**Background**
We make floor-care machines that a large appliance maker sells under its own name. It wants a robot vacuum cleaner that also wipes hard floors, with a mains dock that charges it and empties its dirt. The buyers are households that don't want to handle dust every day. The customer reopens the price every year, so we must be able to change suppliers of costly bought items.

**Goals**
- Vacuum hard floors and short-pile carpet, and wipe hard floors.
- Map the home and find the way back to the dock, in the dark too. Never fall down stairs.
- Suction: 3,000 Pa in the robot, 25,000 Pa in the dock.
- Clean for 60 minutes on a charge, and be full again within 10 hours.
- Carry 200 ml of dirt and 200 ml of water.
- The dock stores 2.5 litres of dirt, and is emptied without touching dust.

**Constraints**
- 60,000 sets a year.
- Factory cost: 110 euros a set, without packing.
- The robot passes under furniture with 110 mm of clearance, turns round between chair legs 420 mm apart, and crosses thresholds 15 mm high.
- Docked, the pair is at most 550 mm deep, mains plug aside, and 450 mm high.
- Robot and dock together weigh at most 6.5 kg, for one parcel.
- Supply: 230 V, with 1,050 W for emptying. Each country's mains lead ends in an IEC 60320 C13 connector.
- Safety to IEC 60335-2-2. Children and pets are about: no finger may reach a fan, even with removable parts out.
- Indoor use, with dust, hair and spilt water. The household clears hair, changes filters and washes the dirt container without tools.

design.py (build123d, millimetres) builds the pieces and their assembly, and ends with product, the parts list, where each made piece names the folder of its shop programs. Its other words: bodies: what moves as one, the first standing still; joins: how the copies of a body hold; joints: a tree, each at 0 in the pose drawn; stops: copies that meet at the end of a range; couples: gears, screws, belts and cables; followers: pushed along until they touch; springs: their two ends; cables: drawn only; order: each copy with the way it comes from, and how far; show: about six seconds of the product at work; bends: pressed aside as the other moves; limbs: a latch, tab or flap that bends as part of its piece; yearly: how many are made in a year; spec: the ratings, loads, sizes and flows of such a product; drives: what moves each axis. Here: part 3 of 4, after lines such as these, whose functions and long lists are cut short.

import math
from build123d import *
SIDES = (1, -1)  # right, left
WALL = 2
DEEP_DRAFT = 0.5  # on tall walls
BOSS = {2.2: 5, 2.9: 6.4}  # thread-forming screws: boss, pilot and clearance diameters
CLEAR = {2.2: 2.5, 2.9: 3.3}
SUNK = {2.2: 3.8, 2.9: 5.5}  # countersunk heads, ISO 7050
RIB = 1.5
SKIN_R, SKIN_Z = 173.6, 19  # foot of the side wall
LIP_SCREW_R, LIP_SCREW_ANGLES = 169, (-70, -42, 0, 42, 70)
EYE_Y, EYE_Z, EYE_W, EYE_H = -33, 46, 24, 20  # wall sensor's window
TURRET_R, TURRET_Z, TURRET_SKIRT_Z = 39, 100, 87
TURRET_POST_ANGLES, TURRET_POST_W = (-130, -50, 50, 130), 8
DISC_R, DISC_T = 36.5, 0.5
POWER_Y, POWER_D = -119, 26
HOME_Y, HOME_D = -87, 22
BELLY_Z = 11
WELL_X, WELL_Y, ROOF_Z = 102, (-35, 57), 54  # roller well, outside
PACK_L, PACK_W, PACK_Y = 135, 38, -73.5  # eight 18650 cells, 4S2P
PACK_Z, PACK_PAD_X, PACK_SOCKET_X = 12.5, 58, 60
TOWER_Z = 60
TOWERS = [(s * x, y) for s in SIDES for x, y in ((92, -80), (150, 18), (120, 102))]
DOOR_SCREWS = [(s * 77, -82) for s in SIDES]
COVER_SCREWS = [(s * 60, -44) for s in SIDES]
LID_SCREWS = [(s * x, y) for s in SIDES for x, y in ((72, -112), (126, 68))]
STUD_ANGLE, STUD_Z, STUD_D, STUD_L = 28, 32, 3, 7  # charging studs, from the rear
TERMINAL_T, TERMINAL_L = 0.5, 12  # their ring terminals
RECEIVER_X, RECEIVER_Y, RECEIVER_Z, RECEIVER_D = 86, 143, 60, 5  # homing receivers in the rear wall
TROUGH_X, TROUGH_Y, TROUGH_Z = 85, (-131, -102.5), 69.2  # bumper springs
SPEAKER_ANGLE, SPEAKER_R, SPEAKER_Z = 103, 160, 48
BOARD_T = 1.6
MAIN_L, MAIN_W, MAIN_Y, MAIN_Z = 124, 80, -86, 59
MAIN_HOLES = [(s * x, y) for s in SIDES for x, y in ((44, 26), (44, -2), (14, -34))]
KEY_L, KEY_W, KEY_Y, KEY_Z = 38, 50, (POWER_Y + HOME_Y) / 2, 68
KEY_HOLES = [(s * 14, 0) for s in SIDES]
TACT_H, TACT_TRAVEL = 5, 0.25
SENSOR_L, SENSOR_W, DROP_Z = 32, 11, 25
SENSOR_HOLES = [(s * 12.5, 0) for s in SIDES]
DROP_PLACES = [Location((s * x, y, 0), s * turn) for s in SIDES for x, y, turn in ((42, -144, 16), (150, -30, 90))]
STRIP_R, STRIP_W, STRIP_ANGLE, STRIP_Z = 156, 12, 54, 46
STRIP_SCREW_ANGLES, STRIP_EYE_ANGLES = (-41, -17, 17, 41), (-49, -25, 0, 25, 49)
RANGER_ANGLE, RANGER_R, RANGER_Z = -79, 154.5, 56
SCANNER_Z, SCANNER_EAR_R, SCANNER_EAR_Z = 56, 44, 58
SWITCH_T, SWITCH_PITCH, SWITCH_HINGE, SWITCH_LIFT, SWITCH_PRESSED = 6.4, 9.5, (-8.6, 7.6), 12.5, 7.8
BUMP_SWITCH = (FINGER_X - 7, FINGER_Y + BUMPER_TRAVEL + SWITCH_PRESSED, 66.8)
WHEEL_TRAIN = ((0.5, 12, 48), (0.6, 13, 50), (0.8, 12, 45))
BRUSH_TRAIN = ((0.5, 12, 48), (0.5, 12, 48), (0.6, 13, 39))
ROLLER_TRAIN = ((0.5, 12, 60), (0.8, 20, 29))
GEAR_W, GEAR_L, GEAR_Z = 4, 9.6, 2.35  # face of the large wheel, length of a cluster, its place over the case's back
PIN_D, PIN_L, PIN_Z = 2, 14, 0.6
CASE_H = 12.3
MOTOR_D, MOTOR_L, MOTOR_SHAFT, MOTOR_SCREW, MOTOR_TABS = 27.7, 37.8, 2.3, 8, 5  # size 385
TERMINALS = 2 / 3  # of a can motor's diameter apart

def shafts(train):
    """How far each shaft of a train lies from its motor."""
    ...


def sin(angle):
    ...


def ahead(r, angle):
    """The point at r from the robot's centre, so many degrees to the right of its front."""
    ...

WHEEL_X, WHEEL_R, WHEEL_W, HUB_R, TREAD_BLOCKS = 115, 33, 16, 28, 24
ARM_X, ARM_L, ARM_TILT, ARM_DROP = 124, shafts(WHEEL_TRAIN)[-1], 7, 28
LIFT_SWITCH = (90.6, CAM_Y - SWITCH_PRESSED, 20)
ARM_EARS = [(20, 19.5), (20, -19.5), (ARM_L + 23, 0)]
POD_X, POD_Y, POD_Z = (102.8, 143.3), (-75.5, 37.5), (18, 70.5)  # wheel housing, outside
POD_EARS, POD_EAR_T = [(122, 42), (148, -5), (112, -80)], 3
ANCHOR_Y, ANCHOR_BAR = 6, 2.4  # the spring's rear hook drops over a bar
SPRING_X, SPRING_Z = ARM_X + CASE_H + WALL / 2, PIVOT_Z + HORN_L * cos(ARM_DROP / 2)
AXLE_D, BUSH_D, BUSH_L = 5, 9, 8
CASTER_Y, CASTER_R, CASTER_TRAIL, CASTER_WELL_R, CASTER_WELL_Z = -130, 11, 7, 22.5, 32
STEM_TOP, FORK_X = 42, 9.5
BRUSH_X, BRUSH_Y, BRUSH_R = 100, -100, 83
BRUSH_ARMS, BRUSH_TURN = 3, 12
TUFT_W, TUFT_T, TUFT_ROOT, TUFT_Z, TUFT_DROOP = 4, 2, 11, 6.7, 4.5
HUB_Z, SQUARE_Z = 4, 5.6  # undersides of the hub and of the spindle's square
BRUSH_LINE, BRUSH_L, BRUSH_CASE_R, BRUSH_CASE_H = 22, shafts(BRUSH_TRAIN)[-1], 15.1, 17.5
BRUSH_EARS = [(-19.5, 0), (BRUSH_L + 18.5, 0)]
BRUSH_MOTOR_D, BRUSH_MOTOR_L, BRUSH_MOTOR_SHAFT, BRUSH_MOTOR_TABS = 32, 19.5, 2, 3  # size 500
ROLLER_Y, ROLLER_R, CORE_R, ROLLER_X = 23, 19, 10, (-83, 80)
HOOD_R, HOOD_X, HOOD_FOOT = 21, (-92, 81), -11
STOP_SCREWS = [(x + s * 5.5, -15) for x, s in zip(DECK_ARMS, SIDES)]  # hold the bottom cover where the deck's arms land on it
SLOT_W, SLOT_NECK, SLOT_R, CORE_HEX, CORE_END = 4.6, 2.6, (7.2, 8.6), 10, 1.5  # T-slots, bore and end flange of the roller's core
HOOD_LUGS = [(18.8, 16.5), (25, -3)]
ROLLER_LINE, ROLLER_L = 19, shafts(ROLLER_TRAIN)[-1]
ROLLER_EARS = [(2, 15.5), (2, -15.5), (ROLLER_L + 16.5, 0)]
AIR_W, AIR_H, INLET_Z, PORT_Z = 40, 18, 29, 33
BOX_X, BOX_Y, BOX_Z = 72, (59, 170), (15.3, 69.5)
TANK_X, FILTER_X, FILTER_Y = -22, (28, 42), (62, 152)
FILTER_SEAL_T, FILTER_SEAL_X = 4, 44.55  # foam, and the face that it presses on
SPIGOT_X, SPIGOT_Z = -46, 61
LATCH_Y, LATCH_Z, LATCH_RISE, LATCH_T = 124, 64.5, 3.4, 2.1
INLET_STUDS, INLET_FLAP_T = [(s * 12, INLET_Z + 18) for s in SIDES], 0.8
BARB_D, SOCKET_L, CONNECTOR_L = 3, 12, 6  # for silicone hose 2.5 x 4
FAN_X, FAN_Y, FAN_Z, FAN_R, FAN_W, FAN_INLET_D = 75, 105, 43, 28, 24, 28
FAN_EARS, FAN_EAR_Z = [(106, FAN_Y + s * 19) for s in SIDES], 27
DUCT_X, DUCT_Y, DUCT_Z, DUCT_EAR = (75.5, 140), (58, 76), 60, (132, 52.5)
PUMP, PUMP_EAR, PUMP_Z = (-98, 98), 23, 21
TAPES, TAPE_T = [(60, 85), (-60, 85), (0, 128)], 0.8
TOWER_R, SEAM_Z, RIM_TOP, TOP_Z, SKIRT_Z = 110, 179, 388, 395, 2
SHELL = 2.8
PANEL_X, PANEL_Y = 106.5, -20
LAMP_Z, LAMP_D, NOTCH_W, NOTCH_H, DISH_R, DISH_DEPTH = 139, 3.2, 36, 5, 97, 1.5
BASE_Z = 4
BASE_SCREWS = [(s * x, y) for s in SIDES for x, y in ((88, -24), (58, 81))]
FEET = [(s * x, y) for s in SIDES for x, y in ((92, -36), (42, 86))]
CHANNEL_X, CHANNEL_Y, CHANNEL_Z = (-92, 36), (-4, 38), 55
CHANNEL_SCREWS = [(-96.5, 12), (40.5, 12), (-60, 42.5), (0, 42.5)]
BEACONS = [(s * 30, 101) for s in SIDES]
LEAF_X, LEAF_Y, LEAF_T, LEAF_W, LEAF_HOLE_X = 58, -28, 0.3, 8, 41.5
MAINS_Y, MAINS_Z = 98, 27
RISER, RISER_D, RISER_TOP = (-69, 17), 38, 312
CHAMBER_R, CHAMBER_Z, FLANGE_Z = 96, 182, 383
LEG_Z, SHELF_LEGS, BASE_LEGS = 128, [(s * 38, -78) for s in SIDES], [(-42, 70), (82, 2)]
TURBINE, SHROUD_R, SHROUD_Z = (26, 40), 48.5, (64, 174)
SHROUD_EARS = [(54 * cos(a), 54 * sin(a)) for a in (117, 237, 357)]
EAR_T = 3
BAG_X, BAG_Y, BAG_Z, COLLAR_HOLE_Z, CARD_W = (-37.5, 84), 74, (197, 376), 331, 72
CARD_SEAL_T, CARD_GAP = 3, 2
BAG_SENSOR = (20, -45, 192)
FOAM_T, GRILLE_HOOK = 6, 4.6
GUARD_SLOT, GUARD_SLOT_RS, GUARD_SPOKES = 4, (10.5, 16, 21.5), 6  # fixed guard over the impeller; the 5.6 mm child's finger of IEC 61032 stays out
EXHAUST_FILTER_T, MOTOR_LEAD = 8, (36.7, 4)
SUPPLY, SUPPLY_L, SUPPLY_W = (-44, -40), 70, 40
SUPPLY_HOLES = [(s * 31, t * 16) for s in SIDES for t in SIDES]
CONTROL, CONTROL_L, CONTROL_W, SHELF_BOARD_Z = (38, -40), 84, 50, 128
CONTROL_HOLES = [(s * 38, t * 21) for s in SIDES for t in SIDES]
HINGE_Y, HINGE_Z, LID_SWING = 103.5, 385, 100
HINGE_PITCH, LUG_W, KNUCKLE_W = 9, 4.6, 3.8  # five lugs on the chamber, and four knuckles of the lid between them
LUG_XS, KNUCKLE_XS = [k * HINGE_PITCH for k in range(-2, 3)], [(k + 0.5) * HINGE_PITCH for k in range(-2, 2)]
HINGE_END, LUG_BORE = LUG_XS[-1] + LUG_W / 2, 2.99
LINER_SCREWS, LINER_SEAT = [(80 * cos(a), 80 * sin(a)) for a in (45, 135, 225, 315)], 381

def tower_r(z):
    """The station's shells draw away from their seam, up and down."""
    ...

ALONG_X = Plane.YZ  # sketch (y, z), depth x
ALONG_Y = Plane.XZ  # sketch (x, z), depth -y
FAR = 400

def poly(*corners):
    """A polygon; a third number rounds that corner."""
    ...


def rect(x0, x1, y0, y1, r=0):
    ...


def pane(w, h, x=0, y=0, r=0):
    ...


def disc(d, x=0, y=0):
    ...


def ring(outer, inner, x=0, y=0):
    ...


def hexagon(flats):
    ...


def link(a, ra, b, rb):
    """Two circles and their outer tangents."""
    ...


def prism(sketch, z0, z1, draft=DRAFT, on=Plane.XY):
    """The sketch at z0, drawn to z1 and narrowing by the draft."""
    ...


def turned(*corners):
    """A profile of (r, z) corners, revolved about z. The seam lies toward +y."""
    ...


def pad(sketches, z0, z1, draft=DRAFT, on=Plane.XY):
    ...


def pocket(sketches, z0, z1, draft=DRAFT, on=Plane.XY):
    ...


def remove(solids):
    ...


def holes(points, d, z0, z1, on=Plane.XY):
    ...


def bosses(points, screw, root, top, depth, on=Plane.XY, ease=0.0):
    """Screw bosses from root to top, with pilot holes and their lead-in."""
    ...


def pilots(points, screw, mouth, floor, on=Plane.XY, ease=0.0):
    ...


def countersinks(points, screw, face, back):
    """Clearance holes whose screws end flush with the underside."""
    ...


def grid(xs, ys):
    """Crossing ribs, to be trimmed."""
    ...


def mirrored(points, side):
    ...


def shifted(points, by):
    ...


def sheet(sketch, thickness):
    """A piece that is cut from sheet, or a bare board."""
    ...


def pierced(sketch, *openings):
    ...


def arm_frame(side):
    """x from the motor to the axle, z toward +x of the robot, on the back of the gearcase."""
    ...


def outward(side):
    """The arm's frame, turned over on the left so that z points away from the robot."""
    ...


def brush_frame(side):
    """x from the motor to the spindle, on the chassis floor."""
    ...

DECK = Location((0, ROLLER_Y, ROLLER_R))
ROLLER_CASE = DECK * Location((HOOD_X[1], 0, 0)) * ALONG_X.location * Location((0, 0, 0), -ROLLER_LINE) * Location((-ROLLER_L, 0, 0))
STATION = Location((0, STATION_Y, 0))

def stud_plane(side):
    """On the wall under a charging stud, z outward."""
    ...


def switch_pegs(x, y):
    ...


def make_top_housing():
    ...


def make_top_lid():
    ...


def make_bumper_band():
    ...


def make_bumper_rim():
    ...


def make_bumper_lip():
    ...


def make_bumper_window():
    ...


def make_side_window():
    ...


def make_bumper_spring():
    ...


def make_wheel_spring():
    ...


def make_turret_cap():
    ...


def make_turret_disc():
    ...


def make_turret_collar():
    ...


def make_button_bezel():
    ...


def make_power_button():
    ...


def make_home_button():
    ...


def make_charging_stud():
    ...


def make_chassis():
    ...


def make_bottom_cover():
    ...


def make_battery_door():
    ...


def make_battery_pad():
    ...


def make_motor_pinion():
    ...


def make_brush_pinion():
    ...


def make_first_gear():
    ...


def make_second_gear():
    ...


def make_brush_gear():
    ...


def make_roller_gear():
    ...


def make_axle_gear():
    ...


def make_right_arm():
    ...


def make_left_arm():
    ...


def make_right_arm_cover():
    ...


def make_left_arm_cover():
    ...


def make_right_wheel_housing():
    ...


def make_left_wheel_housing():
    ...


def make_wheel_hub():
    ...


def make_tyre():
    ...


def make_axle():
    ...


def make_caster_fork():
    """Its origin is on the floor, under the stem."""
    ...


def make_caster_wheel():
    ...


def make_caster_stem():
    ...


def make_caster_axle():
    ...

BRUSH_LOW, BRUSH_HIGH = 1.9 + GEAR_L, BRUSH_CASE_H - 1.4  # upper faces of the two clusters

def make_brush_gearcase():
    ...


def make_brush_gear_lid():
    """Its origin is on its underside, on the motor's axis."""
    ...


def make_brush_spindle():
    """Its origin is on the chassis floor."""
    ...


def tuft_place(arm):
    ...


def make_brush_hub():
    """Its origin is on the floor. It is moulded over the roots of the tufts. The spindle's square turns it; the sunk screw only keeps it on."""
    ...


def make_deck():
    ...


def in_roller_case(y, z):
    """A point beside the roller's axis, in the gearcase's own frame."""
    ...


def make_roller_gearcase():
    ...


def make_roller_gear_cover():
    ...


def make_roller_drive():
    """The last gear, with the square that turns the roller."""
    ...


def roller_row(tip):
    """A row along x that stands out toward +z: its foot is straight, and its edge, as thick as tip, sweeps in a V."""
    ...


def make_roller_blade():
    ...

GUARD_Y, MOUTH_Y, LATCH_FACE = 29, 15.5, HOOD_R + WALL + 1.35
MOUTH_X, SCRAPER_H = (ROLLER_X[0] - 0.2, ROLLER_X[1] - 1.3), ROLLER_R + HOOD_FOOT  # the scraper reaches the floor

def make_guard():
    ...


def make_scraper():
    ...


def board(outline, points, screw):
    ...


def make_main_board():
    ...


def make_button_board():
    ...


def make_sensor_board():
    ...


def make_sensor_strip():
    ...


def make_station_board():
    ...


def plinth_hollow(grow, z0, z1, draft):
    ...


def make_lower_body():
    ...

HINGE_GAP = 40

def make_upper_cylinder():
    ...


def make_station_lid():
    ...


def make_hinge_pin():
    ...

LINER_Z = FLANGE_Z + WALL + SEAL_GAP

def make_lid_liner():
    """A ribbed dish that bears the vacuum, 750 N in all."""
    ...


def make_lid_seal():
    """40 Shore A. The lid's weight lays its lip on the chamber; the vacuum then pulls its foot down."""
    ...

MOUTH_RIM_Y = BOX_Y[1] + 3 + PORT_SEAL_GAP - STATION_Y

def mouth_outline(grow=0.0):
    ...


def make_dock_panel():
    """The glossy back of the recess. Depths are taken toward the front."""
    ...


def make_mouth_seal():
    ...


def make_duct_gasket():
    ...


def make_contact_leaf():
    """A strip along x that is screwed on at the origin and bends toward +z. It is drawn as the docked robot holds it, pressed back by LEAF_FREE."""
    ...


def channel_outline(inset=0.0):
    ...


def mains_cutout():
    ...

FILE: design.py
def make_station_base():
    top = BASE_Z + WALL
    with BuildPart() as part:
        pad(disc(2 * (tower_r(SKIRT_Z) - SHELL - 0.2)), BASE_Z, top, 0)
        remove(plinth_hollow(WALL + 0.2, BASE_Z, top, 0))
        pad(channel_outline(), top, CHANNEL_Z, DEEP_DRAFT)  # the floor duct, open below
        pad(disc(RISER_D + 3.4, *RISER), CHANNEL_Z - 1, CHANNEL_Z + 12, DEEP_DRAFT)
        pad([disc(18, *p) for p in BASE_LEGS], top, LEG_Z - 7, 2)
        bosses(BASE_LEGS, 2.9, LEG_Z - 8, LEG_Z, 8)
        (left, rear), (right, front), cross, wall = *BASE_LEGS, 55, CHANNEL_Y[1] - 1  # ribs tie the legs and the mains panel to the duct
        ribs = [((CHANNEL_X[1] - 1, front), (102, front)), ((-87, cross), (87, cross)), ((left, wall), (left, rear)), ((right, front), (right, cross)), ((58, front), (58, 74))]
        pad([pane(b[0] - a[0] or RIB, b[1] - a[1] or RIB, (a[0] + b[0]) / 2, (a[1] + b[1]) / 2) for a, b in ribs], top, top + 16, DEEP_DRAFT)
        pocket([disc(14.2, *p) for p in BASE_LEGS], BASE_Z, LEG_Z - 9.5, 2)
        pocket(channel_outline(WALL), BASE_Z, CHANNEL_Z - WALL, DEEP_DRAFT)
        pocket(disc(RISER_D + 0.6, *RISER), CHANNEL_Z + 12, CHANNEL_Z, DEEP_DRAFT)  # the riser pulls out to clear a clog
        holes([RISER], RISER_D - 4, CHANNEL_Z, CHANNEL_Z - WALL)
        pocket(mouth_outline(-1), -CHANNEL_Y[0] + 1, -CHANNEL_Y[0] - 3, 0, ALONG_Y)
        pad(rect(-20, 20, MAINS_Y - 2.2, MAINS_Y + 0.15), top, MAINS_Z + 21, DEEP_DRAFT)
        gusset = prism(poly((MAINS_Y - 1, top), (wall, top), (wall, top + 16), (MAINS_Y - 16, top + 16), (MAINS_Y - 1, MAINS_Z + 14)), -20, 20, 0, ALONG_X)
        add([gusset & prism(pane(1.8, FAR, s * 18), top, CHANNEL_Z, DEEP_DRAFT) for s in SIDES])
        pocket(mains_cutout(), 4 - MAINS_Y, -MAINS_Y - 1, 0, ALONG_Y)
        pad([disc(BOSS[2.2], *p) for p in CHANNEL_SCREWS], top, top + 5)
        pilots(CHANNEL_SCREWS, 2.2, BASE_Z, top + 3.8)
        pad([disc(12, *p) for p in FEET], BASE_Z, SKIRT_Z, 0)
        pocket([disc(8.4, *p) for p in FEET], top, BASE_Z, 0)
        holes(BASE_SCREWS, CLEAR[2.9], BASE_Z, top)
    return part.part


def make_duct_cover():
    with BuildPart() as part:
        pad([channel_outline(-1)] + [disc(8, *p) for p in CHANNEL_SCREWS], BASE_Z, BASE_Z - 1.6, 0)
        pad(pierced(channel_outline(WALL + 0.1), channel_outline(WALL + 1.3)), BASE_Z, BASE_Z + 2.5, 0)
        countersinks(CHANNEL_SCREWS, 2.2, BASE_Z - 1.6, BASE_Z)
    return part.part


def make_riser():
    with BuildPart() as part:
        pad(ring(RISER_D, RISER_D - 4), 0, RISER_TOP - CHANNEL_Z, 0)
    return part.part


def make_riser_collar():
    return sheet(ring(RISER_D + 6, RISER_D - 2.4), 4)


def make_bag_chamber():
    floor, top, legs = CHAMBER_Z + WALL, FLANGE_Z + WALL, SHELF_LEGS + BASE_LEGS
    narrow, flange = CHAMBER_R - (top - floor) * sin(DEEP_DRAFT + 0.05), tower_r(RIM_TOP) - SHELL - 0.2
    with BuildPart() as part:
        add(turned((0, CHAMBER_Z), (narrow + WALL, CHAMBER_Z), (CHAMBER_R + WALL, FLANGE_Z), (flange, FLANGE_Z), (flange, top), (CHAMBER_R, top), (narrow, floor, 1), (0, floor)))
        pocket([rect(-NOTCH_W / 2, NOTCH_W / 2, -FAR, -101), rect(-HINGE_GAP, HINGE_GAP, 100, FAR), rect(-FAR, -102.3, -3, 3)], top, FLANGE_Z, 0)
        for x in LUG_XS:  # hinge lugs
            root = math.sqrt(CHAMBER_R ** 2 - x * x) + 1
            pad([link((HINGE_Y, HINGE_Z), 2.9, (root + 0.9, FLANGE_Z - 4), 1.3), poly((root, FLANGE_Z - 4), (HINGE_Y - 2, FLANGE_Z + 1), (root, FLANGE_Z + 1))], x - LUG_W / 2, x + LUG_W / 2, 0, ALONG_X)
        holes([(HINGE_Y, HINGE_Z)], LUG_BORE, -HINGE_GAP, HINGE_GAP, ALONG_X)
        rib_z = SHROUD_Z[1] + 0.5  # ribs under the floor bear the vacuum
        within = prism(disc(2 * narrow + WALL), CHAMBER_Z, rib_z) - prism(disc(2 * SHROUD_R - 2, *TURBINE), FAR, 0, 0) - prism(disc(RISER_D + 9.6, *RISER), FAR, 0, 0)
        add([solid for rib in grid(range(-70, 71, 20), range(-79, 82, 20)) for solid in (prism(rib, CHAMBER_Z, rib_z, DEEP_DRAFT) & within).solids()])
        pad(ring(RISER_D + 11.2, RISER_D + 8, *RISER), CHAMBER_Z, rib_z, DEEP_DRAFT)
        pad([disc(12, *p) for p in legs], CHAMBER_Z, LEG_Z - 3, DEEP_DRAFT)
        pocket([disc(BOSS[2.9] + 0.3, *p) for p in legs], LEG_Z, LEG_Z - 3, -20)  # cones that find the bosses
        pocket([disc(8.4, *p) for p in legs], floor, LEG_Z + WALL, DEEP_DRAFT)
        holes(legs, CLEAR[2.9], LEG_Z, LEG_Z + WALL)
        pad(ring(2 * SHROUD_R - 0.6, 2 * SHROUD_R - 3.6, *TURBINE), CHAMBER_Z, SHROUD_Z[1])
        bosses(shifted(SHROUD_EARS, TURBINE), 2.9, CHAMBER_Z, SHROUD_Z[1], 8.4)
        pad(ring(83.2, 80, *TURBINE), floor, floor + FOAM_T + 1)  # seat of the motor's filter
        with Locations(TURBINE):
            pocket([pane(2.6, 6.6, s * (GRILLE_HOOK - 1.25)) for s in SIDES], CHAMBER_Z, floor, 0)
            pocket([ring(2 * r + GUARD_SLOT, 2 * r - GUARD_SLOT) for r in GUARD_SLOT_RS], CHAMBER_Z, floor, 0)
            with PolarLocations(0, GUARD_SPOKES, 30):
                pad(rect(GUARD_SLOT_RS[0] - GUARD_SLOT, GUARD_SLOT_RS[-1] + GUARD_SLOT, -1.2, 1.2), CHAMBER_Z, floor, 0)
        pad([rect(x - RIB / 2, x + RIB / 2, -60, y) for x, y in ((-25, 60), (0, -3), (45, -6), (66, 18))], floor, BAG_Z[0], DEEP_DRAFT)  # ribs let the air round the bag
        bosses(shifted(SENSOR_HOLES, BAG_SENSOR), 2.2, floor, BAG_SENSOR[2], 7)
        holes([BAG_SENSOR[:2]], 5, CHAMBER_Z, floor)
        holes([RISER], RISER_D + 3, CHAMBER_Z, floor)
    return part.part


def make_riser_grommet():
    r = RISER_D / 2
    with BuildPart() as part:
        add(turned((r - 0.45, -2.5), (r + 1, -2.5), (r + 1.95, -0.4), (r + 1.6, 0), (r + 1.6, WALL), (r + 3, WALL), (r + 3, WALL + 2), (r + 0.5, WALL + 2), (r - 0.45, WALL)))
    return part.part


def make_lead_grommet():
    with BuildPart() as part:
        add(turned((1, -1.8), (2.2, -1.8), (2.95, -0.3), (2.7, 0), (2.7, WALL), (4, WALL), (4, WALL + 1.2), (1, WALL + 1.2)))
    return part.part


CARD_X = RISER[0] + 24  # face of the bag inlet


def make_bag_inlet():
    """An elbow on the riser with rails for the bag's card; its origin is where the two bores cross."""
    face, seat, half = CARD_X - RISER[0], RISER_TOP - COLLAR_HOLE_Z, CARD_W / 2 + 0.2
    lip = face + CARD_GAP + 2.2
    rails = poly(*[(x, s * y) for s in SIDES for x, y in [(face - 2.2, half + 2.2), (lip + 2.2, half + 2.2), (lip + 2.2, half - 4), (lip, half - 4), (lip, half), (face, half)][::s]])
    with BuildPart() as part:
        add(turned((0, 20), (RISER_D / 2, 20, 2), (RISER_D / 2 + 2.2, 0), (RISER_D / 2 + 1.8, seat - 12), (0, seat - 12)))
        pad(disc(34), 0, face - 1, 0, ALONG_X)
        pad(rails, 0, 30, DEEP_DRAFT)
        pad(rails, 0, -30, DEEP_DRAFT)
        remove(turned((0, 18), (RISER_D / 2 - 2, 18), (RISER_D / 2 - 1.5, seat), (RISER_D / 2 + 0.02, seat), (RISER_D / 2 + 0.14, seat - 12), (0, seat - 12)))
        pocket(disc(30), face, 0, DEEP_DRAFT, ALONG_X)
    return part.part


def make_card_seal():
    return sheet(ring(44, 32), CARD_SEAL_T)


def make_filter_foam():
    """It is a little larger than its seat, and hugs the grille's hooks."""
    return sheet(pierced(disc(81), pane(2 * GRILLE_HOOK - 0.2, 6)), FOAM_T)


def make_filter_grille():
    """It lies face down; two hooks reach through the foam and the chamber's floor."""
    x, catch = GRILLE_HOOK, FOAM_T + 2 * WALL
    with BuildPart() as part:
        pad([ring(79, 74), ring(52, 48), disc(22)], 0, WALL, 0)
        with PolarLocations(0, 4, angular_range=180):
            pad(pane(76, 2), 0, WALL, 0)
        for s in SIDES:
            hook = [(x - 1.1, WALL), (x - 0.08, WALL), (x, catch), (x + 0.6, catch + 0.6), (x + 0.6, catch + 1), (x - 0.1, catch + 2.8), (x - 0.95, catch + 2.8)]
            pocket(rect(*sorted((s * (x - 0.08), s * (x + 2))), -3, 3), 0, WALL, 0)
            pad(poly(*mirrored(hook, s)), -3, 3, 0, ALONG_Y)
    return part.part


TURBINE_Z, EARTH_TAB = (70, 178), (14, 24)


def make_motor_shroud():
    foot, top = SHROUD_Z
    with BuildPart() as part:
        pad(disc(2 * SHROUD_R), top, foot, DEEP_DRAFT)
        pad([link(p, 3.8, (p[0] * 0.85, p[1] * 0.85), 6) for p in SHROUD_EARS], top, top - EAR_T, 0)
        pocket(disc(2 * SHROUD_R - 2 * WALL), top, foot + WALL, DEEP_DRAFT)
        pad(ring(37.6, 34), foot + WALL, foot + 11)
        with PolarLocations(0, 6, 30):
            pad(rect(18, SHROUD_R - WALL, -RIB / 2, RIB / 2), foot + WALL, foot + 10, DEEP_DRAFT)
        with PolarLocations(32, 6):
            holes([(0, 0)], 18, foot, foot + WALL)
        holes(SHROUD_EARS, CLEAR[2.9], top - EAR_T, top)
    return part.part


def make_exhaust_filter():
    """It fills the gap between motor and shroud, and keeps the brushes' dust off the boards; the motor's leads pass through it."""
    return sheet(pierced(disc(92.4), disc(61), pane(4.2, 2 * MOTOR_LEAD[1] + 3, MOTOR_LEAD[0], 0, 1.8)), EXHAUST_FILTER_T)


def make_upper_mount():
    gap = CHAMBER_Z - TURBINE_Z[1]
    with BuildPart() as part:
        add(turned((24, 0), (43, 0), (43, -8), (46.3, -8), (46.3, gap - 1, 1), (30, gap - 1), (29, gap + 0.5), (24, gap + 0.5)))
    return part.part


def make_lower_mount():
    floor = TURBINE_Z[0] - SHROUD_Z[0] - WALL
    with BuildPart() as part:
        add(turned((4, 0), (17, 0), (17, floor + 7), (12, floor + 7), (12, floor + 0.4), (4, floor + 0.4)))
    return part.part


# ---------------------------------------------------------------- bought parts

def pan_screw(d, length, head, height, point=0.0):
    with BuildPart() as part:
        add(turned((0, -length), (0.1 * d if point else 0.38 * d, -length), (d / 2, -length + (point or 0.12 * d)), (d / 2, 0), (head / 2, 0), (head / 2, 0.55 * height), (0.32 * head, height), (0, height)))
        pocket([pane(0.5 * head, 0.12 * head), pane(0.12 * head, 0.5 * head)], height, 0.35 * height, 0)
    return part.part


def make_tapping_screw(d, length):
    return pan_screw(d, length, 1.9 * d, 0.83 * d, 0.8 * d)


def make_sunk_screw(d, length):
    """Its origin is on the top of its head."""
    head = SUNK[d]
    with BuildPart() as part:
        add(turned((0, -length), (0.1 * d, -length), (d / 2, 0.8 * d - length), (d / 2, (d - head) / 2), (head / 2, 0), (0, 0)))
        pocket([pane(0.45 * head, 0.12 * head), pane(0.12 * head, 0.45 * head)], 0, -0.4 * d, 0)
    return part.part


def make_pin(d, length):
    with BuildPart() as part:
        pad(disc(d), 0, length, 0)
        chamfer(part.edges().filter_by(GeomType.CIRCLE), d / 10)
    return part.part


def make_bush():
    with BuildPart() as part:
        pad(ring(BUSH_D, AXLE_D), 0, BUSH_L, 0)
        chamfer(part.edges().filter_by(GeomType.CIRCLE), 0.3)
    return part.part


def motor_can(d, length, boss, shaft, screw, tabs, encoder=False):
    """The front lies on z = 0, the can below it."""
    with BuildPart() as part:
        add(turned((0, -length), (d / 2 - 0.5, -length), (d / 2 - 0.5, 5.5 - length), (d / 2, 5.5 - length), (d / 2, 0, 0.9), (boss / 2, 0), (boss / 2, 2), (0, 2)))
        pad([pane(2.8, 0.4, 0, s * TERMINALS * d / 2) for s in SIDES], -length, -length - tabs, 0)
        if encoder:  # Hall board with its plug
            pad(disc(d - 1), -length - 2, -length - 3.2, 0)
            pad(pane(7, 12, -9.6), -length - 3.2, -length - 8, 0)
        holes([(0, 0)], shaft + 0.06, 2, -length - 4)
        holes([(0, s * MOTOR_SCREW) for s in SIDES], screw, 0, -5)
    return part.part


def motor_shaft(d, front, length, encoder=False):
    with BuildPart() as part:
        pad(disc(d), front, -length - 4.2 * encoder, 0)
        if encoder:  # eight-pole magnet
            pad(disc(11), -length - 4, -length - 7, 0)
    return part.part


def make_switch_case():
    with BuildPart() as part:
        pad(rect(-9.9, 9.9, -2.9, 7.3, 0.4), -SWITCH_T / 2, SWITCH_T / 2, 0)
        pad([rect(x - 0.25, x + 0.25, -9.3, -2) for x in (-8, 0.8, 8)], -1.6, 1.6, 0)
        holes(switch_pegs(0, 0), 2.35, -SWITCH_T, SWITCH_T)
        pocket([disc(1.3, *SWITCH_HINGE), rect(-4.2, -0.8, 4.5, 8)], -1.9, 1.9, 0)
    return part.part


def make_switch_lever():
    """Its origin is its hinge."""
    with BuildPart() as part:
        pad([disc(1.2), rect(0, 16, -0.15, 0.15)], -1.8, 1.8, 0)
        pad(rect(5.2, 7.2, -2.4, 0), -1, 1, 0)  # plunger
    return part.part


def make_tact_body():
    with BuildPart() as part:
        pad(pane(6, 6), 0, 3.5, 0)
        pad([pane(9, 0.7, 0, s * 2.25) for s in SIDES], 0, 0.3, 0)
        holes([(0, 0)], 3.6, 3.5, 2.7 - TACT_TRAVEL)
    return part.part


def make_tact_button():
    with BuildPart() as part:
        pad(disc(3.5), 2.7, TACT_H, 0)
    return part.part


def blades(grow=0.0):
    return [pane(4 + grow, 0.6 + grow, 0, 2.5 * k) for k in range(-2, 3)]


def make_battery():
    """Its origin is on its top, under the socket."""
    with BuildPart() as part:
        pad(pane(PACK_W, PACK_W, 0, -PACK_W / 2, 9), -PACK_L / 2 - PACK_SOCKET_X, PACK_L / 2 - PACK_SOCKET_X, 0, ALONG_X)
        pocket(blades(0.04), 0, -6, 0)
    return part.part


def make_pack_socket():
    flange = ROOF_Z - WALL - PACK_Z - PACK_W
    with BuildPart() as part:
        pad(pane(9, 18), 0, flange, 0)
        pad(pane(6.8, 14.8), flange, flange + 4.5, 0)
        pad(blades(), 0, -5.5, 0)
        pad([poly((s * 7.3, flange + WALL + 0.05), (s * 8, flange + WALL + 0.05), (s * 7.3, flange + 4.4)) for s in SIDES], -2, 2, 0, ALONG_X)
    return part.part


def make_scanner_base():
    """Frame with bearing, coil and optical link; the lobe holds the spin motor and its belt."""
    with BuildPart() as part:
        pad([disc(70), link((0, 0), 17, (48, 0), 14)], SCANNER_Z, 69, 0)
        pad([link((0, 0), 6, ahead(SCANNER_EAR_R, a), 3.8) for a in TURRET_POST_ANGLES], SCANNER_EAR_Z, SCANNER_EAR_Z + WALL, 0)
        pad(disc(9, 48, 0), 69, 72, 0)
        pad(pane(8, 10, -37, 0), 61, 66, 0)  # plug
        holes([(0, 0)], 25.2, 69, 60)
        holes([ahead(SCANNER_EAR_R, a) for a in TURRET_POST_ANGLES], CLEAR[2.9], SCANNER_Z, 69)
    return part.part


def make_scanner_head():
    with BuildPart() as part:
        add(turned((0, 60.1), (12.5, 60.1), (12.5, 69.3), (33, 69.3), (33, 70), (32, 71), (33, 72), (33, 96, 2), (0, 96)))
        holes([(-11, 84.7)], 6, 26, 34, ALONG_Y)  # laser
        holes([(10, 84.7)], 9, 26, 34, ALONG_Y)  # lens of the line sensor
    return part.part


def make_wall_sensor():
    """Its ear lies under the origin, and it looks toward -y."""
    with BuildPart() as part:
        pad(rect(-5, 5, -5, 3.5, 1), 0, -1.6, 0)
        pad(rect(-9, 9, -8.5, -4), 0, -17, 0)
        holes([(0, 0)], CLEAR[2.2], 0, -2)
        holes([(s * 2.5, EYE_Z - RANGER_Z) for s in SIDES], 2.5, 7.5, 9, ALONG_Y)
    return part.part


def make_speaker():
    with BuildPart() as part:
        add(turned((0, 0), (7, 0), (7, 2), (14, 3.4), (14, 5), (12.5, 5), (5, 3.6), (0, 4.4)))
    return part.part


def make_fan_case():
    """Its inlet lies on z = 0 and its motor toward +z; x is the robot's y, y is up."""
    with BuildPart() as part:
        pad(disc(2 * FAN_R), 0, FAN_W, 0)
        pad(rect(-FAN_R - 3, 0, -FAN_R, -8), 2.6, FAN_W, 0)
        pad(disc(30), FAN_W, FAN_W + 13, 0)
        ears = [(y - FAN_Y, x - FAN_X) for x, y in FAN_EARS]
        pad([rect(u - 4, u + 4, FAN_W - 1, w + 3.6) for u, w in ears], FAN_Z - FAN_EAR_Z, FAN_Z - FAN_EAR_Z - WALL, 0, ALONG_Y)
        holes(ears, CLEAR[2.9], 0, FAN_R, ALONG_Y)
        pocket(disc(2 * FAN_R - 3), 1.5, FAN_W - 1.5, 0)
        pocket(rect(-FAN_R - 4, 0, 1.5 - FAN_R, -9.5), 4.1, FAN_W - 1.5, 0)
        pocket([pane(GUARD_SLOT, FAR, k * (GUARD_SLOT + RIB)) & disc(FAN_INLET_D) for k in range(-2, 3)], 0, 2, 0)  # the inlet's guard keeps fingers off the impeller when the box is out
        holes([(0, 0)], 3.06, FAN_W - 2, FAN_W + 11)
    return part.part


def impeller(r, back, front, shaft, tail):
    with BuildPart() as part:
        pad(disc(2 * r), back, back + math.copysign(1.2, front - back), 0)
        with PolarLocations(0, 9):
            pad(poly((0.4 * r, 0), (0.92 * r, 0.35 * r), (0.9 * r, 0.39 * r), (0.39 * r, 0.04 * r)), back, front, 0)
        pad(disc(shaft), (back + front) / 2, tail, 0)
    return part.part


def make_fan_impeller():
    return impeller(23, FAN_W - 1.8, 3, 3, FAN_W + 10.9)


def make_turbine_case():
    """A through-flow vacuum motor, inlet up."""
    foot, top = TURBINE_Z
    with BuildPart() as part:
        add(turned((0, foot), (12, foot), (12, foot + 8), (31, foot + 8, 3), (31, top - 34), (43, top - 34), (43, top, 3), (18, top), (18, top - 2), (41, top - 2), (41, top - 22), (4.03, top - 22), (4.03, foot + 3), (0, foot + 3)))
        with PolarLocations(36, 8):
            holes([(0, 0)], 8, top - 22, top - 34)
        pad(pane(76, 14), foot + 12, foot + 24, 0)  # brush holders
        pad(pane(6.3, 0.8, *EARTH_TAB), foot + 10, foot + 1, 0)
        holes([(0, 0)], 8.06, foot + 3, top - 22)
    return part.part


def make_turbine_rotor():
    return impeller(38, TURBINE_Z[1] - 21.7, TURBINE_Z[1] - 4, 8, TURBINE_Z[0] + 3.1)


def make_pump():
    with BuildPart() as part:
        pad(link((0, -PUMP_EAR), 4, (0, PUMP_EAR), 4), 0, WALL, 0)
        pad(rect(-10, 10, -18, -3, 2), 1, 21, 0)
        pad(disc(19, 0, 11), 3, -18, 0, ALONG_Y)
        pad([disc(BARB_D, s * 5, -10) for s in SIDES], 21, 27, 0)  # barbs
        holes([(0, s * PUMP_EAR) for s in SIDES], CLEAR[2.9], 0, WALL)
    return part.part


def make_tank_valve():
    """A duckbill in its sleeve; the water leaves toward +z."""
    with BuildPart() as part:
        add(turned((1, 0), (1.55, 0), (1.55, 5.5), (1.15, 5.5), (1.15, 1.5), (0.3, 4.8), (0, 4.8), (0, 4.4), (1, 0.8)))
    return part.part


def make_hose_connector():
    r = BARB_D / 2
    barb = [(2.5, 0.5), (1.25, 0.5), (1.25, 2.5), (r, 2.5), (1.15, CONNECTOR_L - 0.5), (0.8, CONNECTOR_L - 0.5)]
    with BuildPart() as part:
        add(turned(*barb, *[(x, -z) for x, z in barb[::-1]]))
    return part.part


def make_hook_tape():
    return sheet(pane(100, 16), TAPE_T)


def make_ring_terminal():
    """Its barrel lies along +x, above the ring."""
    with BuildPart() as part:
        pad([disc(5.5), rect(0, 8, -1.1, 1.1)], 0, TERMINAL_T, 0)
        holes([(0, 0)], 3.2, 0, TERMINAL_T)
        pad(ring(2.4, 1.4, 0, 1.25), 7.5, TERMINAL_L, 0, ALONG_X)
    return part.part


def make_nut():
    with BuildPart() as part:
        pad(pierced(hexagon(5.5), disc(STUD_D)), 0, 2.4, 0)
    return part.part


def make_receiver():
    """Its lens looks toward +z."""
    with BuildPart() as part:
        pad(pane(7, 7, r=0.5), 0, -4, 0)
        add(turned((0, 0), (RECEIVER_D / 2 - 0.03, 0), (RECEIVER_D / 2 - 0.03, 5.4, 2.2), (0, 5.4)))
    return part.part


def make_filter():
    """A pleated cartridge with a foam face; its cap closes the slot in the box."""
    with BuildPart() as part:
        pad(rect(FILTER_X[0] + 0.02, FILTER_X[1], FILTER_Y[0] + 0.1, FILTER_Y[1] - 0.1), BOX_Z[0] + 0.1, BOX_Z[1], 0)
        pad(rect(FILTER_X[0] - 0.02, FILTER_SEAL_X + 0.02, FILTER_Y[0] - 0.02, FILTER_Y[1] + 0.02), BOX_Z[1] - WALL, BOX_Z[1], 0)  # gasket
        pad(rect(FILTER_X[0] - 2, FILTER_SEAL_X + 2, FILTER_Y[0] - 2, FILTER_Y[1] + 2, 2), BOX_Z[1], BOX_Z[1] + 1.4, 0)
        pocket([poly((FILTER_X[1], y - 2), (FILTER_X[0] + 4, y), (FILTER_X[1], y + 2)) for y in range(FILTER_Y[0] + 10, FILTER_Y[1] - 6, 5)], BOX_Z[0] + 5, BOX_Z[1] - 7, 0)
    return part.part


def make_tuft():
    with BuildPart() as part:
        pad(pane(TUFT_W, TUFT_T, r=0.6), 0, BRUSH_R - TUFT_ROOT, 0, ALONG_X)
    return part.part


def make_bristle_row():
    return roller_row(2.4)


def make_bag():
    middle, card, (left, right) = RISER[1], (CARD_X + CARD_GAP, CARD_X + CARD_GAP + 2.2), BAG_X
    outline = lambda i: poly(*[(x, s * (BAG_Y - i), r - i) for s in SIDES for x, r in ((left + i, 20), (right - i, 46))[::s]])
    with BuildPart() as part:
        pad(outline(0), *BAG_Z, 0)
        pad([pane(CARD_W, 84, middle, COLLAR_HOLE_Z + 2, 4), pane(CARD_W + 6, 14, middle, COLLAR_HOLE_Z + 37, 2)], *card, 0, ALONG_X)
        pad(disc(42, middle, COLLAR_HOLE_Z), card[1], left + 1, 0, ALONG_X)
        pad(pane(40, 100, middle, COLLAR_HOLE_Z - 6), card[1], card[1] + 0.8, 0, ALONG_X)  # shutter, drawn open; pulled up, its lower half closes the hole
        pocket(outline(0.6), BAG_Z[0] + 0.6, BAG_Z[1] - 0.6, 0)
        holes([(middle, COLLAR_HOLE_Z)], 34, CARD_X, left + 2, ALONG_X)
        pocket(pane(30, 16, middle, COLLAR_HOLE_Z + 38), CARD_X, card[1], 0, ALONG_X)  # notch that bares the shutter's tab
        pocket(pane(24, 7, middle, COLLAR_HOLE_Z + 37, 3), CARD_X, card[1] + 1, 0, ALONG_X)  # handle
    return part.part


def make_supply():
    with BuildPart() as part:
        add(board(pane(SUPPLY_L, SUPPLY_W, r=2), SUPPLY_HOLES, 2.9))
        pad([pane(20, 18, 3, 0), disc(12, -16, 8), pane(10, 10, -16, -9), disc(8, 20, 7), disc(8, 20, -7)], BOARD_T, 20, 0)
        pad([pane(6, 12, s * 31) for s in SIDES], BOARD_T, 9, 0)
    return part.part


def make_mains_inlet():
    """The flange's back lies on z = 0."""
    with BuildPart() as part:
        pad(pane(31, 36, r=2), 0, 3, 0)
        pad(pane(27.1, 31.6, r=2.3), 0, -24, 0)
        pocket(poly((-12.3, -3.3), (12.3, -3.3), (12.3, 8.3), (7.3, 13.3), (-7.3, 13.3), (-12.3, 8.3)), 3, -13.5, 0)
        pins = [(-7, 3), (0, 7), (7, 3)]
        pad([pane(2, 4, *p) for p in pins], -14, 1.5, 0)
        pad([pane(0.8, 6.3, *p) for p in pins], -24, -32, 0)
        pad([poly((s * 13.25, -2.1), (s * 14.75, -2.1), (s * 13.25, -9)) for s in SIDES], -4, 4, 0, ALONG_Y)
        pocket(pierced(pane(24, 8, 0, -10.2), pane(23, 7, 0, -10.2)), 3, 1.5, 0)  # fuse drawer
    return part.part


def make_lamp():
    with BuildPart() as part:
        add(turned((0, 0), (1.9, 0), (1.9, 1), (1.5, 1), (1.5, 5.16, 1.4), (0, 5.16)))
        pad(pane(3, 0.5), 0, -4, 0)
    return part.part


def make_foot():
    with BuildPart() as part:
        pad(disc(10), 0, -2, 22)
    return part.part


# ---------------------------------------------------------------- places

UP, DOWN, FRONT, REAR = [0, 0, 1], [0, 0, -1], [0, -1, 0], [0, 1, 0]
OVER = Location((0, 0, 0), (180, 0, 0))
HAND = {1: "right", -1: "left"}


def at(x=0, y=0, z=0, turn=0):
    return Location((x, y, z), turn)


def phases(train, last):
    """The angle of each shaft at which the teeth mesh, from the angle of the last."""
    angles = [last]
    for _, driving, driven in train[::-1]:
        angles.insert(0, (180 + 180 / driven - angles[0]) * driven / driving)
    return angles


def on_shaft(train, last, k, z):
    return at(shafts(train)[k], 0, z, phases(train, last)[k])


def wheel_shaft(side, k, z):
    return outward(side) * on_shaft(WHEEL_TRAIN, 0, k, z)


def brush_angle(side):
    return 90 - side * (90 - BRUSH_TURN)


def brush_shaft(side, k, z):
    return brush_frame(side) * on_shaft(BRUSH_TRAIN, side * (BRUSH_TURN - BRUSH_LINE), k, z)


def brush_hub(side):
    return at(side * BRUSH_X, BRUSH_Y, 0, brush_angle(side))


def roller_shaft(k, z):
    return ROLLER_CASE * on_shaft(ROLLER_TRAIN, ROLLER_LINE, k, z)


def switch_place(side, where):
    """Lying flat, the lever's tip outward; a bump switch faces the front, a lift switch the rear."""
    turn = Location((0, 0, 0), (0, 0 if side > 0 else 180, 0))
    return at(side * where[0], *where[1:]) * (OVER * turn if where == BUMP_SWITCH else turn)


def lever_place(side, where, lift):
    return switch_place(side, where) * at(*SWITCH_HINGE, 0, lift)


def leaf_place(side):
    return STATION * Plane((side * LEAF_X, LEAF_Y, STUD_Z), x_dir=(side, 0, 0), z_dir=FRONT).location


def stud_terminal(side):
    return stud_plane(side).location * at(z=-WALL - 0.03, turn=90) * OVER


def leaf_terminal(side):
    return leaf_place(side) * at(z=LEAF_T + TERMINAL_T, turn=180) * OVER


def facing(way, x, y, z):
    """At a point, with z along way (front or rear) and y up."""
    return Plane((x, y, z), x_dir=(-way[1], 0, 0), z_dir=way).location


def on_wall(way, y, foot):
    """On a wall that faces front or rear and leans back by its draft from y at its foot; sketch (x, z)."""
    return at(0, y, foot) * Location((0, 0, 0), (way[1] * DEEP_DRAFT, 0, 0)) * facing(way, 0, 0, -foot)


WHEEL_FACE = WHEEL_X - WHEEL_W / 2 - ARM_X
ROLLER = DECK * at(ROLLER_X[0]) * ALONG_X.location
ROWS = [DECK * Location(((sum(ROLLER_X) - CORE_END) / 2, 0, 0), (60 * k, 0, 0)) * at(turn=180) for k in range(6)]  # the ends of each V lead, and gather the dirt toward the outlet
CASTER = at(0, CASTER_Y)
CASTER_AXLE = CASTER * at(0, CASTER_TRAIL, CASTER_R) * ALONG_X.location
FAN = at(FAN_X, FAN_Y, FAN_Z) * ALONG_X.location
PACK = at(PACK_SOCKET_X, PACK_Y, PACK_Z + PACK_W)
BUTTONS = [at(0, y, KEY_Z) for y in (POWER_Y, HOME_Y)]
BOX_BACK = BOX_Y[1] - (PORT_Z - BOX_Z[0]) * sin(DEEP_DRAFT)
INLET_FLAP_Y = BOX_Y[0] + WALL + (INLET_Z - BOX_Z[0]) * sin(DEEP_DRAFT) + INLET_FLAP_T
SOCKET = facing(REAR, SPIGOT_X, WELL_Y[1], SPIGOT_Z)

SENSOR_PLACES = ([place * at(z=DROP_Z + BOARD_T) * OVER for place in DROP_PLACES]
                 + [STATION * facing(FRONT, x, PANEL_Y + WALL + BOARD_T, z) for x, z in BEACONS] + [STATION * at(*BAG_SENSOR)])
MOTOR_SCREWS = [(0, s * MOTOR_SCREW) for s in SIDES]


def over(points, z, frame=Location()):
    """Screws that go in from above."""
    return [frame * at(x, y, z) for x, y in points]


def under(points, z, frame=Location()):
    """Screws that go in from below."""
    return [frame * at(x, y, z) * OVER for x, y in points]


def arm_ears(side):
    return [(x, side * y) for x, y in ARM_EARS]


SCREWS = {  # size: {job: places}
    "Screw 2.9x9.5": {
        "housing": under(TOWERS, TOWER_Z - WALL),
        "brush drives": [p for s in SIDES for p in over(BRUSH_EARS, BRUSH_CASE_H + WALL, brush_frame(s))],
        "scanner": over([ahead(SCANNER_EAR_R, a) for a in TURRET_POST_ANGLES], SCANNER_EAR_Z + 2 * WALL),
        "fan": over(FAN_EARS, FAN_EAR_Z + WALL),
        "wheel modules": [p for s in SIDES for p in over(mirrored(POD_EARS, s), POD_Z[0] + POD_EAR_T)],
        "duct and pump": over([DUCT_EAR] + [(PUMP[0], PUMP[1] + s * PUMP_EAR) for s in SIDES], PUMP_Z + WALL),
        "shroud": under(shifted(SHROUD_EARS, TURBINE), SHROUD_Z[1] - EAR_T, STATION),
        "base": under(BASE_SCREWS, BASE_Z, STATION),
        "chamber": over(SHELF_LEGS + BASE_LEGS, LEG_Z + WALL, STATION),  # reached with a 300 mm driver
        "station boards": over(shifted(SUPPLY_HOLES, SUPPLY) + shifted(CONTROL_HOLES, CONTROL), SHELF_BOARD_Z + BOARD_T, STATION)},
    "Screw 2.2x6.5": {
        "main board": over(MAIN_HOLES, MAIN_Z + BOARD_T, at(0, MAIN_Y)),
        **{f"{HAND[s]} arm": over(arm_ears(s), CASE_H + WALL, outward(s)) for s in SIDES},
        "roller gears": over(ROLLER_EARS, CASE_H + WALL, ROLLER_CASE),
        "roller gearcase": over([in_roller_case(*p) for p in HOOD_LUGS], WALL, ROLLER_CASE),
        "drop sensors": [p for place in SENSOR_PLACES[:4] for p in under(SENSOR_HOLES, 0, place)],
        "beacons": [p for place in SENSOR_PLACES[4:6] for p in under(SENSOR_HOLES, 0, place)],
        "bag sensor": over(SENSOR_HOLES, BOARD_T, SENSOR_PLACES[6]),
        "top boards": under([ahead(STRIP_R, a) for a in STRIP_SCREW_ANGLES], STRIP_Z) + under(KEY_HOLES, KEY_Z - BOARD_T, at(0, KEY_Y)) + under([ahead(RANGER_R, RANGER_ANGLE)], RANGER_Z - 1.6),
        "top lid": under(LID_SCREWS, 69.2),
        "latch": over([(0, LATCH_Y)], LATCH_Z + LATCH_T),
        "contacts": [leaf_place(s) * at(z=LEAF_T + TERMINAL_T) for s in SIDES],
        "liner": under(LINER_SCREWS, LINER_SEAT - 1.6, STATION)},
    "Sunk screw 2.9x9.5": {"battery door": under(DOOR_SCREWS, BELLY_Z - WALL), "bottom cover": under(COVER_SCREWS + STOP_SCREWS, BELLY_Z - WALL)},
    "Sunk screw 2.2x6.5": {"lip": under([ahead(LIP_SCREW_R, a) for a in LIP_SCREW_ANGLES], SKIN_Z), "duct cover": under(CHANNEL_SCREWS, BASE_Z - 1.6, STATION),
                           "brushes": under([(s * BRUSH_X, BRUSH_Y) for s in SIDES], HUB_Z)},
    # The motors' screws have a locking patch.
    "Screw M2.5x5": {**{f"{HAND[s]} wheel motor": over(MOTOR_SCREWS, WALL, outward(s)) for s in SIDES}, "roller motor": over(MOTOR_SCREWS, WALL, ROLLER_CASE)},
    "Screw M2x4": {f"{HAND[s]} brush motor": under(MOTOR_SCREWS, BRUSH_CASE_H, brush_frame(s)) for s in SIDES},
}


def screw_places(size):
    return [place for places in SCREWS[size].values() for place in places]


def screws(job):
    """The names of the screws that do a job, each with its place."""
    size = next(size for size, jobs in SCREWS.items() if job in jobs)
    jobs = [name for name, places in SCREWS[size].items() for _ in places]
    return {f"{size}-{k + 1}": place for k, (name, place) in enumerate(zip(jobs, screw_places(size))) if name == job}


def way(place, sign=1):
    return [round(sign * v, 5) for v in Plane(place).z_dir]


def point(place):
    return [round(v, 4) for v in place.position]


if __name__ == "__main__":
    screw_large, screw_small, sunk_large, sunk_small = make_tapping_screw(2.9, 9.5), make_tapping_screw(2.2, 6.5), make_sunk_screw(2.9, 9.5), make_sunk_screw(2.2, 6.5)
    screw_m25, screw_m2 = pan_screw(2.5, 5, 5, 2.1), pan_screw(2, 4, 4, 1.6)
    wheel_motor, wheel_rotor = motor_can(MOTOR_D, MOTOR_L, 10, MOTOR_SHAFT, 2.5, MOTOR_TABS, True), motor_shaft(MOTOR_SHAFT, 12, MOTOR_L, True)
    brush_motor, brush_rotor = motor_can(BRUSH_MOTOR_D, BRUSH_MOTOR_L, 6, BRUSH_MOTOR_SHAFT, 2, BRUSH_MOTOR_TABS), motor_shaft(BRUSH_MOTOR_SHAFT, 8, BRUSH_MOTOR_L)
    motor_pinion, first_gear, second_gear, axle_gear = make_motor_pinion(), make_first_gear(), make_second_gear(), make_axle_gear()
    brush_pinion, brush_gear, spindle, brush_case, brush_lid = make_brush_pinion(), make_brush_gear(), make_brush_spindle(), make_brush_gearcase(), make_brush_gear_lid()
    hub, tyre, axle, bush, wheel_spring, gear_pin, brush_pin = make_wheel_hub(), make_tyre(), make_axle(), make_bush(), make_wheel_spring(), make_pin(PIN_D, PIN_L), make_pin(PIN_D, 18)
    brush, tuft, blade, bristles, sensor, stud = make_brush_hub(), make_tuft(), make_roller_blade(), make_bristle_row(), make_sensor_board(), make_charging_stud()
    switch, lever, tact, tact_button, bumper_spring = make_switch_case(), make_switch_lever(), make_tact_body(), make_tact_button(), make_bumper_spring()
    leaf, foot, battery_pad = make_contact_leaf(), make_foot(), make_battery_pad()
    terminal, nut, receiver, tape = make_ring_terminal(), make_nut(), make_receiver(), make_hook_tape()
    assembly = Compound(children=[
        STATION * make_station_base(),  # Station base-1
        STATION * make_duct_cover(),  # Duct cover-1
        *[STATION * at(x, y, SKIRT_Z) * foot for x, y in FEET],  # Foot
        STATION * on_wall(REAR, MAINS_Y + 0.15, BASE_Z + WALL) * at(0, MAINS_Z) * make_mains_inlet(),  # Mains inlet-1
        STATION * on_wall(FRONT, CHANNEL_Y[0], BASE_Z + WALL) * make_duct_gasket(),  # Duct gasket-1
        STATION * make_lower_body(),  # Lower body-1
        STATION * make_dock_panel(),  # Dock panel-1
        STATION * facing(FRONT, 0, MOUTH_RIM_Y, 0) * make_mouth_seal(),  # Mouth seal-1
        *[leaf_place(s) * leaf for s in SIDES],  # Contact leaf
        STATION * facing(FRONT, 0, 4.8 - tower_r(LAMP_Z), LAMP_Z) * make_lamp(),  # Lamp-1
        STATION * at(*SUPPLY, SHELF_BOARD_Z) * make_supply(),  # Power supply-1
        STATION * at(*CONTROL, SHELF_BOARD_Z) * make_station_board(),  # Station board-1
        STATION * at(*RISER, CHANNEL_Z) * make_riser(),  # Riser-1
        STATION * at(*RISER, CHANNEL_Z + 12) * make_riser_collar(),  # Riser collar-1
        STATION * make_upper_cylinder(),  # Upper cylinder-1
        STATION * make_bag_chamber(),  # Bag chamber-1
        STATION * at(*RISER, CHAMBER_Z) * make_riser_grommet(),  # Riser grommet-1
        STATION * at(*BAG_SENSOR[:2], CHAMBER_Z) * make_lead_grommet(),  # Lead grommet-1
        STATION * at(*TURBINE) * make_motor_shroud(),  # Motor shroud-1
        STATION * at(*TURBINE, TURBINE_Z[1]) * make_upper_mount(),  # Upper mount-1
        STATION * at(*TURBINE, SHROUD_Z[0] + WALL) * make_lower_mount(),  # Lower mount-1
        STATION * at(*TURBINE, SHROUD_Z[0] + 10) * make_exhaust_filter(),  # Exhaust filter-1
        STATION * at(*TURBINE) * make_turbine_case(),  # Vacuum motor-1
        STATION * at(*TURBINE) * make_turbine_rotor(),  # Vacuum rotor-1
        STATION * at(*TURBINE, CHAMBER_Z + WALL) * make_filter_foam(),  # Filter foam-1
        STATION * at(*TURBINE, CHAMBER_Z + FOAM_T + 2 * WALL) * OVER * make_filter_grille(),  # Filter grille-1
        STATION * at(*RISER, COLLAR_HOLE_Z) * make_bag_inlet(),  # Bag inlet-1
        STATION * at(CARD_X, RISER[1], COLLAR_HOLE_Z) * ALONG_X.location * make_card_seal(),  # Card seal-1
        STATION * make_bag(),  # Dust bag-1
        STATION * make_station_lid(),  # Station lid-1
        STATION * make_lid_liner(),  # Lid liner-1
        STATION * at(z=LINER_Z) * make_lid_seal(),  # Lid seal-1
        STATION * at(HINGE_END, HINGE_Y, HINGE_Z) * ALONG_X.location * make_hinge_pin(),  # Hinge pin-1
        Location() * make_chassis(),  # Chassis-1
        Location() * make_bottom_cover(),  # Bottom cover-1
        Location() * make_battery_door(),  # Battery door-1
        *[at(s * PACK_PAD_X, PACK_Y, BELLY_Z) * battery_pad for s in SIDES],  # Battery pad
        PACK * make_battery(),  # Battery-1
        PACK * make_pack_socket(),  # Pack socket-1
        Location() * make_top_housing(),  # Top housing-1
        Location() * make_top_lid(),  # Top lid-1
        Location() * make_turret_collar(),  # Turret collar-1
        Location() * make_turret_cap(),  # Turret cap-1
        at(z=TURRET_Z - DISC_T) * make_turret_disc(),  # Turret disc-1
        Location() * make_scanner_base(),  # Scanner base-1
        Location() * make_scanner_head(),  # Scanner head-1
        Location() * make_button_bezel(),  # Button bezel-1
        BUTTONS[0] * at(z=TACT_H) * make_power_button(),  # Power button-1
        BUTTONS[1] * at(z=TACT_H) * make_home_button(),  # Home button-1
        at(0, KEY_Y, KEY_Z - BOARD_T) * make_button_board(),  # Button board-1
        *[place * tact for place in BUTTONS],  # Tactile switch
        *[place * tact_button for place in BUTTONS],  # Tactile plunger
        at(0, MAIN_Y, MAIN_Z) * make_main_board(),  # Main board-1
        *[place * sensor for place in SENSOR_PLACES],  # Sensor board
        at(z=STRIP_Z) * make_sensor_strip(),  # Sensor strip-1
        at(*ahead(RANGER_R, RANGER_ANGLE), RANGER_Z, RANGER_ANGLE) * make_wall_sensor(),  # Wall sensor-1
        at(turn=SPEAKER_ANGLE) * facing(FRONT, 0, -SPEAKER_R, SPEAKER_Z) * make_speaker(),  # Speaker-1
        *[stud_plane(s).location * stud for s in SIDES],  # Charging stud
        *[place(s) * terminal for place in (stud_terminal, leaf_terminal) for s in SIDES],  # Ring terminal
        *[stud_terminal(s) * at(z=TERMINAL_T) * nut for s in SIDES],  # Nut M3
        *[facing(REAR, s * RECEIVER_X, RECEIVER_Y, RECEIVER_Z) * receiver for s in SIDES],  # Homing receiver
        Location() * make_bumper_band(),  # Bumper band-1
        Location() * make_bumper_rim(),  # Bumper rim-1
        Location() * make_bumper_lip(),  # Bumper lip-1
        Location() * make_bumper_window(),  # Bumper window-1
        Location() * make_side_window(),  # Side window-1
        *[facing(FRONT, s * TROUGH_X, TROUGH_Y[1], TROUGH_Z) * bumper_spring for s in SIDES],  # Bumper spring
        *[switch_place(s, where) * switch for where in (BUMP_SWITCH, LIFT_SWITCH) for s in SIDES],  # Microswitch
        *[lever_place(s, where, SWITCH_LIFT) * lever for where in (BUMP_SWITCH, LIFT_SWITCH) for s in SIDES],  # Switch lever
        Location() * make_right_wheel_housing(),  # Right wheel housing-1
        Location() * make_left_wheel_housing(),  # Left wheel housing-1
        arm_frame(1) * make_right_arm(),  # Right arm-1
        arm_frame(-1) * make_left_arm(),  # Left arm-1
        arm_frame(1) * make_right_arm_cover(),  # Right arm cover-1
        arm_frame(-1) * make_left_arm_cover(),  # Left arm cover-1
        *[outward(s) * wheel_motor for s in SIDES],  # Wheel motor
        *[outward(s) * wheel_rotor for s in SIDES],  # Wheel rotor
        *[place * motor_pinion for place in (wheel_shaft(1, 0, GEAR_Z), wheel_shaft(-1, 0, GEAR_Z), roller_shaft(0, GEAR_Z))],  # Motor pinion
        *[place * first_gear for place in [wheel_shaft(s, 1, GEAR_Z) for s in SIDES] + [brush_shaft(s, 2, BRUSH_LOW) * OVER for s in SIDES]],  # First gear
        *[wheel_shaft(s, 2, GEAR_Z + GEAR_L) * OVER * second_gear for s in SIDES],  # Second gear
        *[wheel_shaft(s, 3, GEAR_Z) * axle_gear for s in SIDES],  # Axle gear
        *[place * gear_pin for place in [wheel_shaft(s, k, PIN_Z) for s in SIDES for k in (1, 2)] + [roller_shaft(1, PIN_Z)]],  # Gear pin
        *[place * bush for place in (wheel_shaft(1, 3, -BUSH_L), wheel_shaft(-1, 3, -BUSH_L), ROLLER * at(z=-1.5 - BUSH_L))],  # Bush
        *[wheel_shaft(s, 3, WHEEL_FACE) * axle for s in SIDES],  # Axle
        *[wheel_shaft(s, 3, WHEEL_FACE) * hub for s in SIDES],  # Wheel hub
        *[wheel_shaft(s, 3, WHEEL_FACE) * tyre for s in SIDES],  # Tyre
        *[facing(FRONT, s * SPRING_X, ANCHOR_Y, SPRING_Z) * wheel_spring for s in SIDES],  # Wheel spring
        CASTER * make_caster_fork(),  # Caster fork-1
        CASTER * at(z=STEM_TOP + 0.1) * make_caster_stem(),  # Caster stem-1
        CASTER_AXLE * make_caster_wheel(),  # Caster wheel-1
        CASTER_AXLE * at(z=FORK_X + 1.1) * make_caster_axle(),  # Caster axle-1
        *[brush_frame(s) * brush_case for s in SIDES],  # Brush gearcase
        *[brush_frame(s) * at(z=BRUSH_CASE_H) * brush_lid for s in SIDES],  # Brush gear lid
        *[brush_frame(s) * at(z=BRUSH_CASE_H + WALL) * OVER * brush_motor for s in SIDES],  # Brush motor
        *[brush_frame(s) * at(z=BRUSH_CASE_H + WALL) * OVER * brush_rotor for s in SIDES],  # Brush rotor
        *[brush_shaft(s, 0, BRUSH_HIGH + 0.2) * OVER * brush_pinion for s in SIDES],  # Brush pinion
        *[brush_shaft(s, 1, BRUSH_HIGH) * OVER * brush_gear for s in SIDES],  # Brush gear
        *[brush_shaft(s, 3, 0) * spindle for s in SIDES],  # Brush spindle
        *[brush_shaft(s, k, 0) * brush_pin for s in SIDES for k in (1, 2)],  # Brush pin
        *[brush_hub(s) * brush for s in SIDES],  # Brush hub
        *[brush_hub(s) * tuft_place(k) * tuft for s in SIDES for k in range(BRUSH_ARMS)],  # Tuft
        DECK * make_deck(),  # Deck-1
        DECK * make_guard(),  # Guard-1
        DECK * facing(FRONT, sum(MOUTH_X) / 2, MOUTH_Y + 2, HOOD_FOOT - SCRAPER_H / 2) * make_scraper(),  # Scraper-1
        ROLLER_CASE * make_roller_gearcase(),  # Roller gearcase-1
        ROLLER_CASE * make_roller_gear_cover(),  # Roller gear cover-1
        ROLLER_CASE * motor_can(MOTOR_D, MOTOR_L, 10, MOTOR_SHAFT, 2.5, MOTOR_TABS),  # Roller motor-1
        ROLLER_CASE * motor_shaft(MOTOR_SHAFT, 12, MOTOR_L),  # Roller rotor-1
        roller_shaft(1, GEAR_Z) * make_roller_gear(),  # Roller gear-1
        roller_shaft(2, 0) * make_roller_drive(),  # Roller drive-1
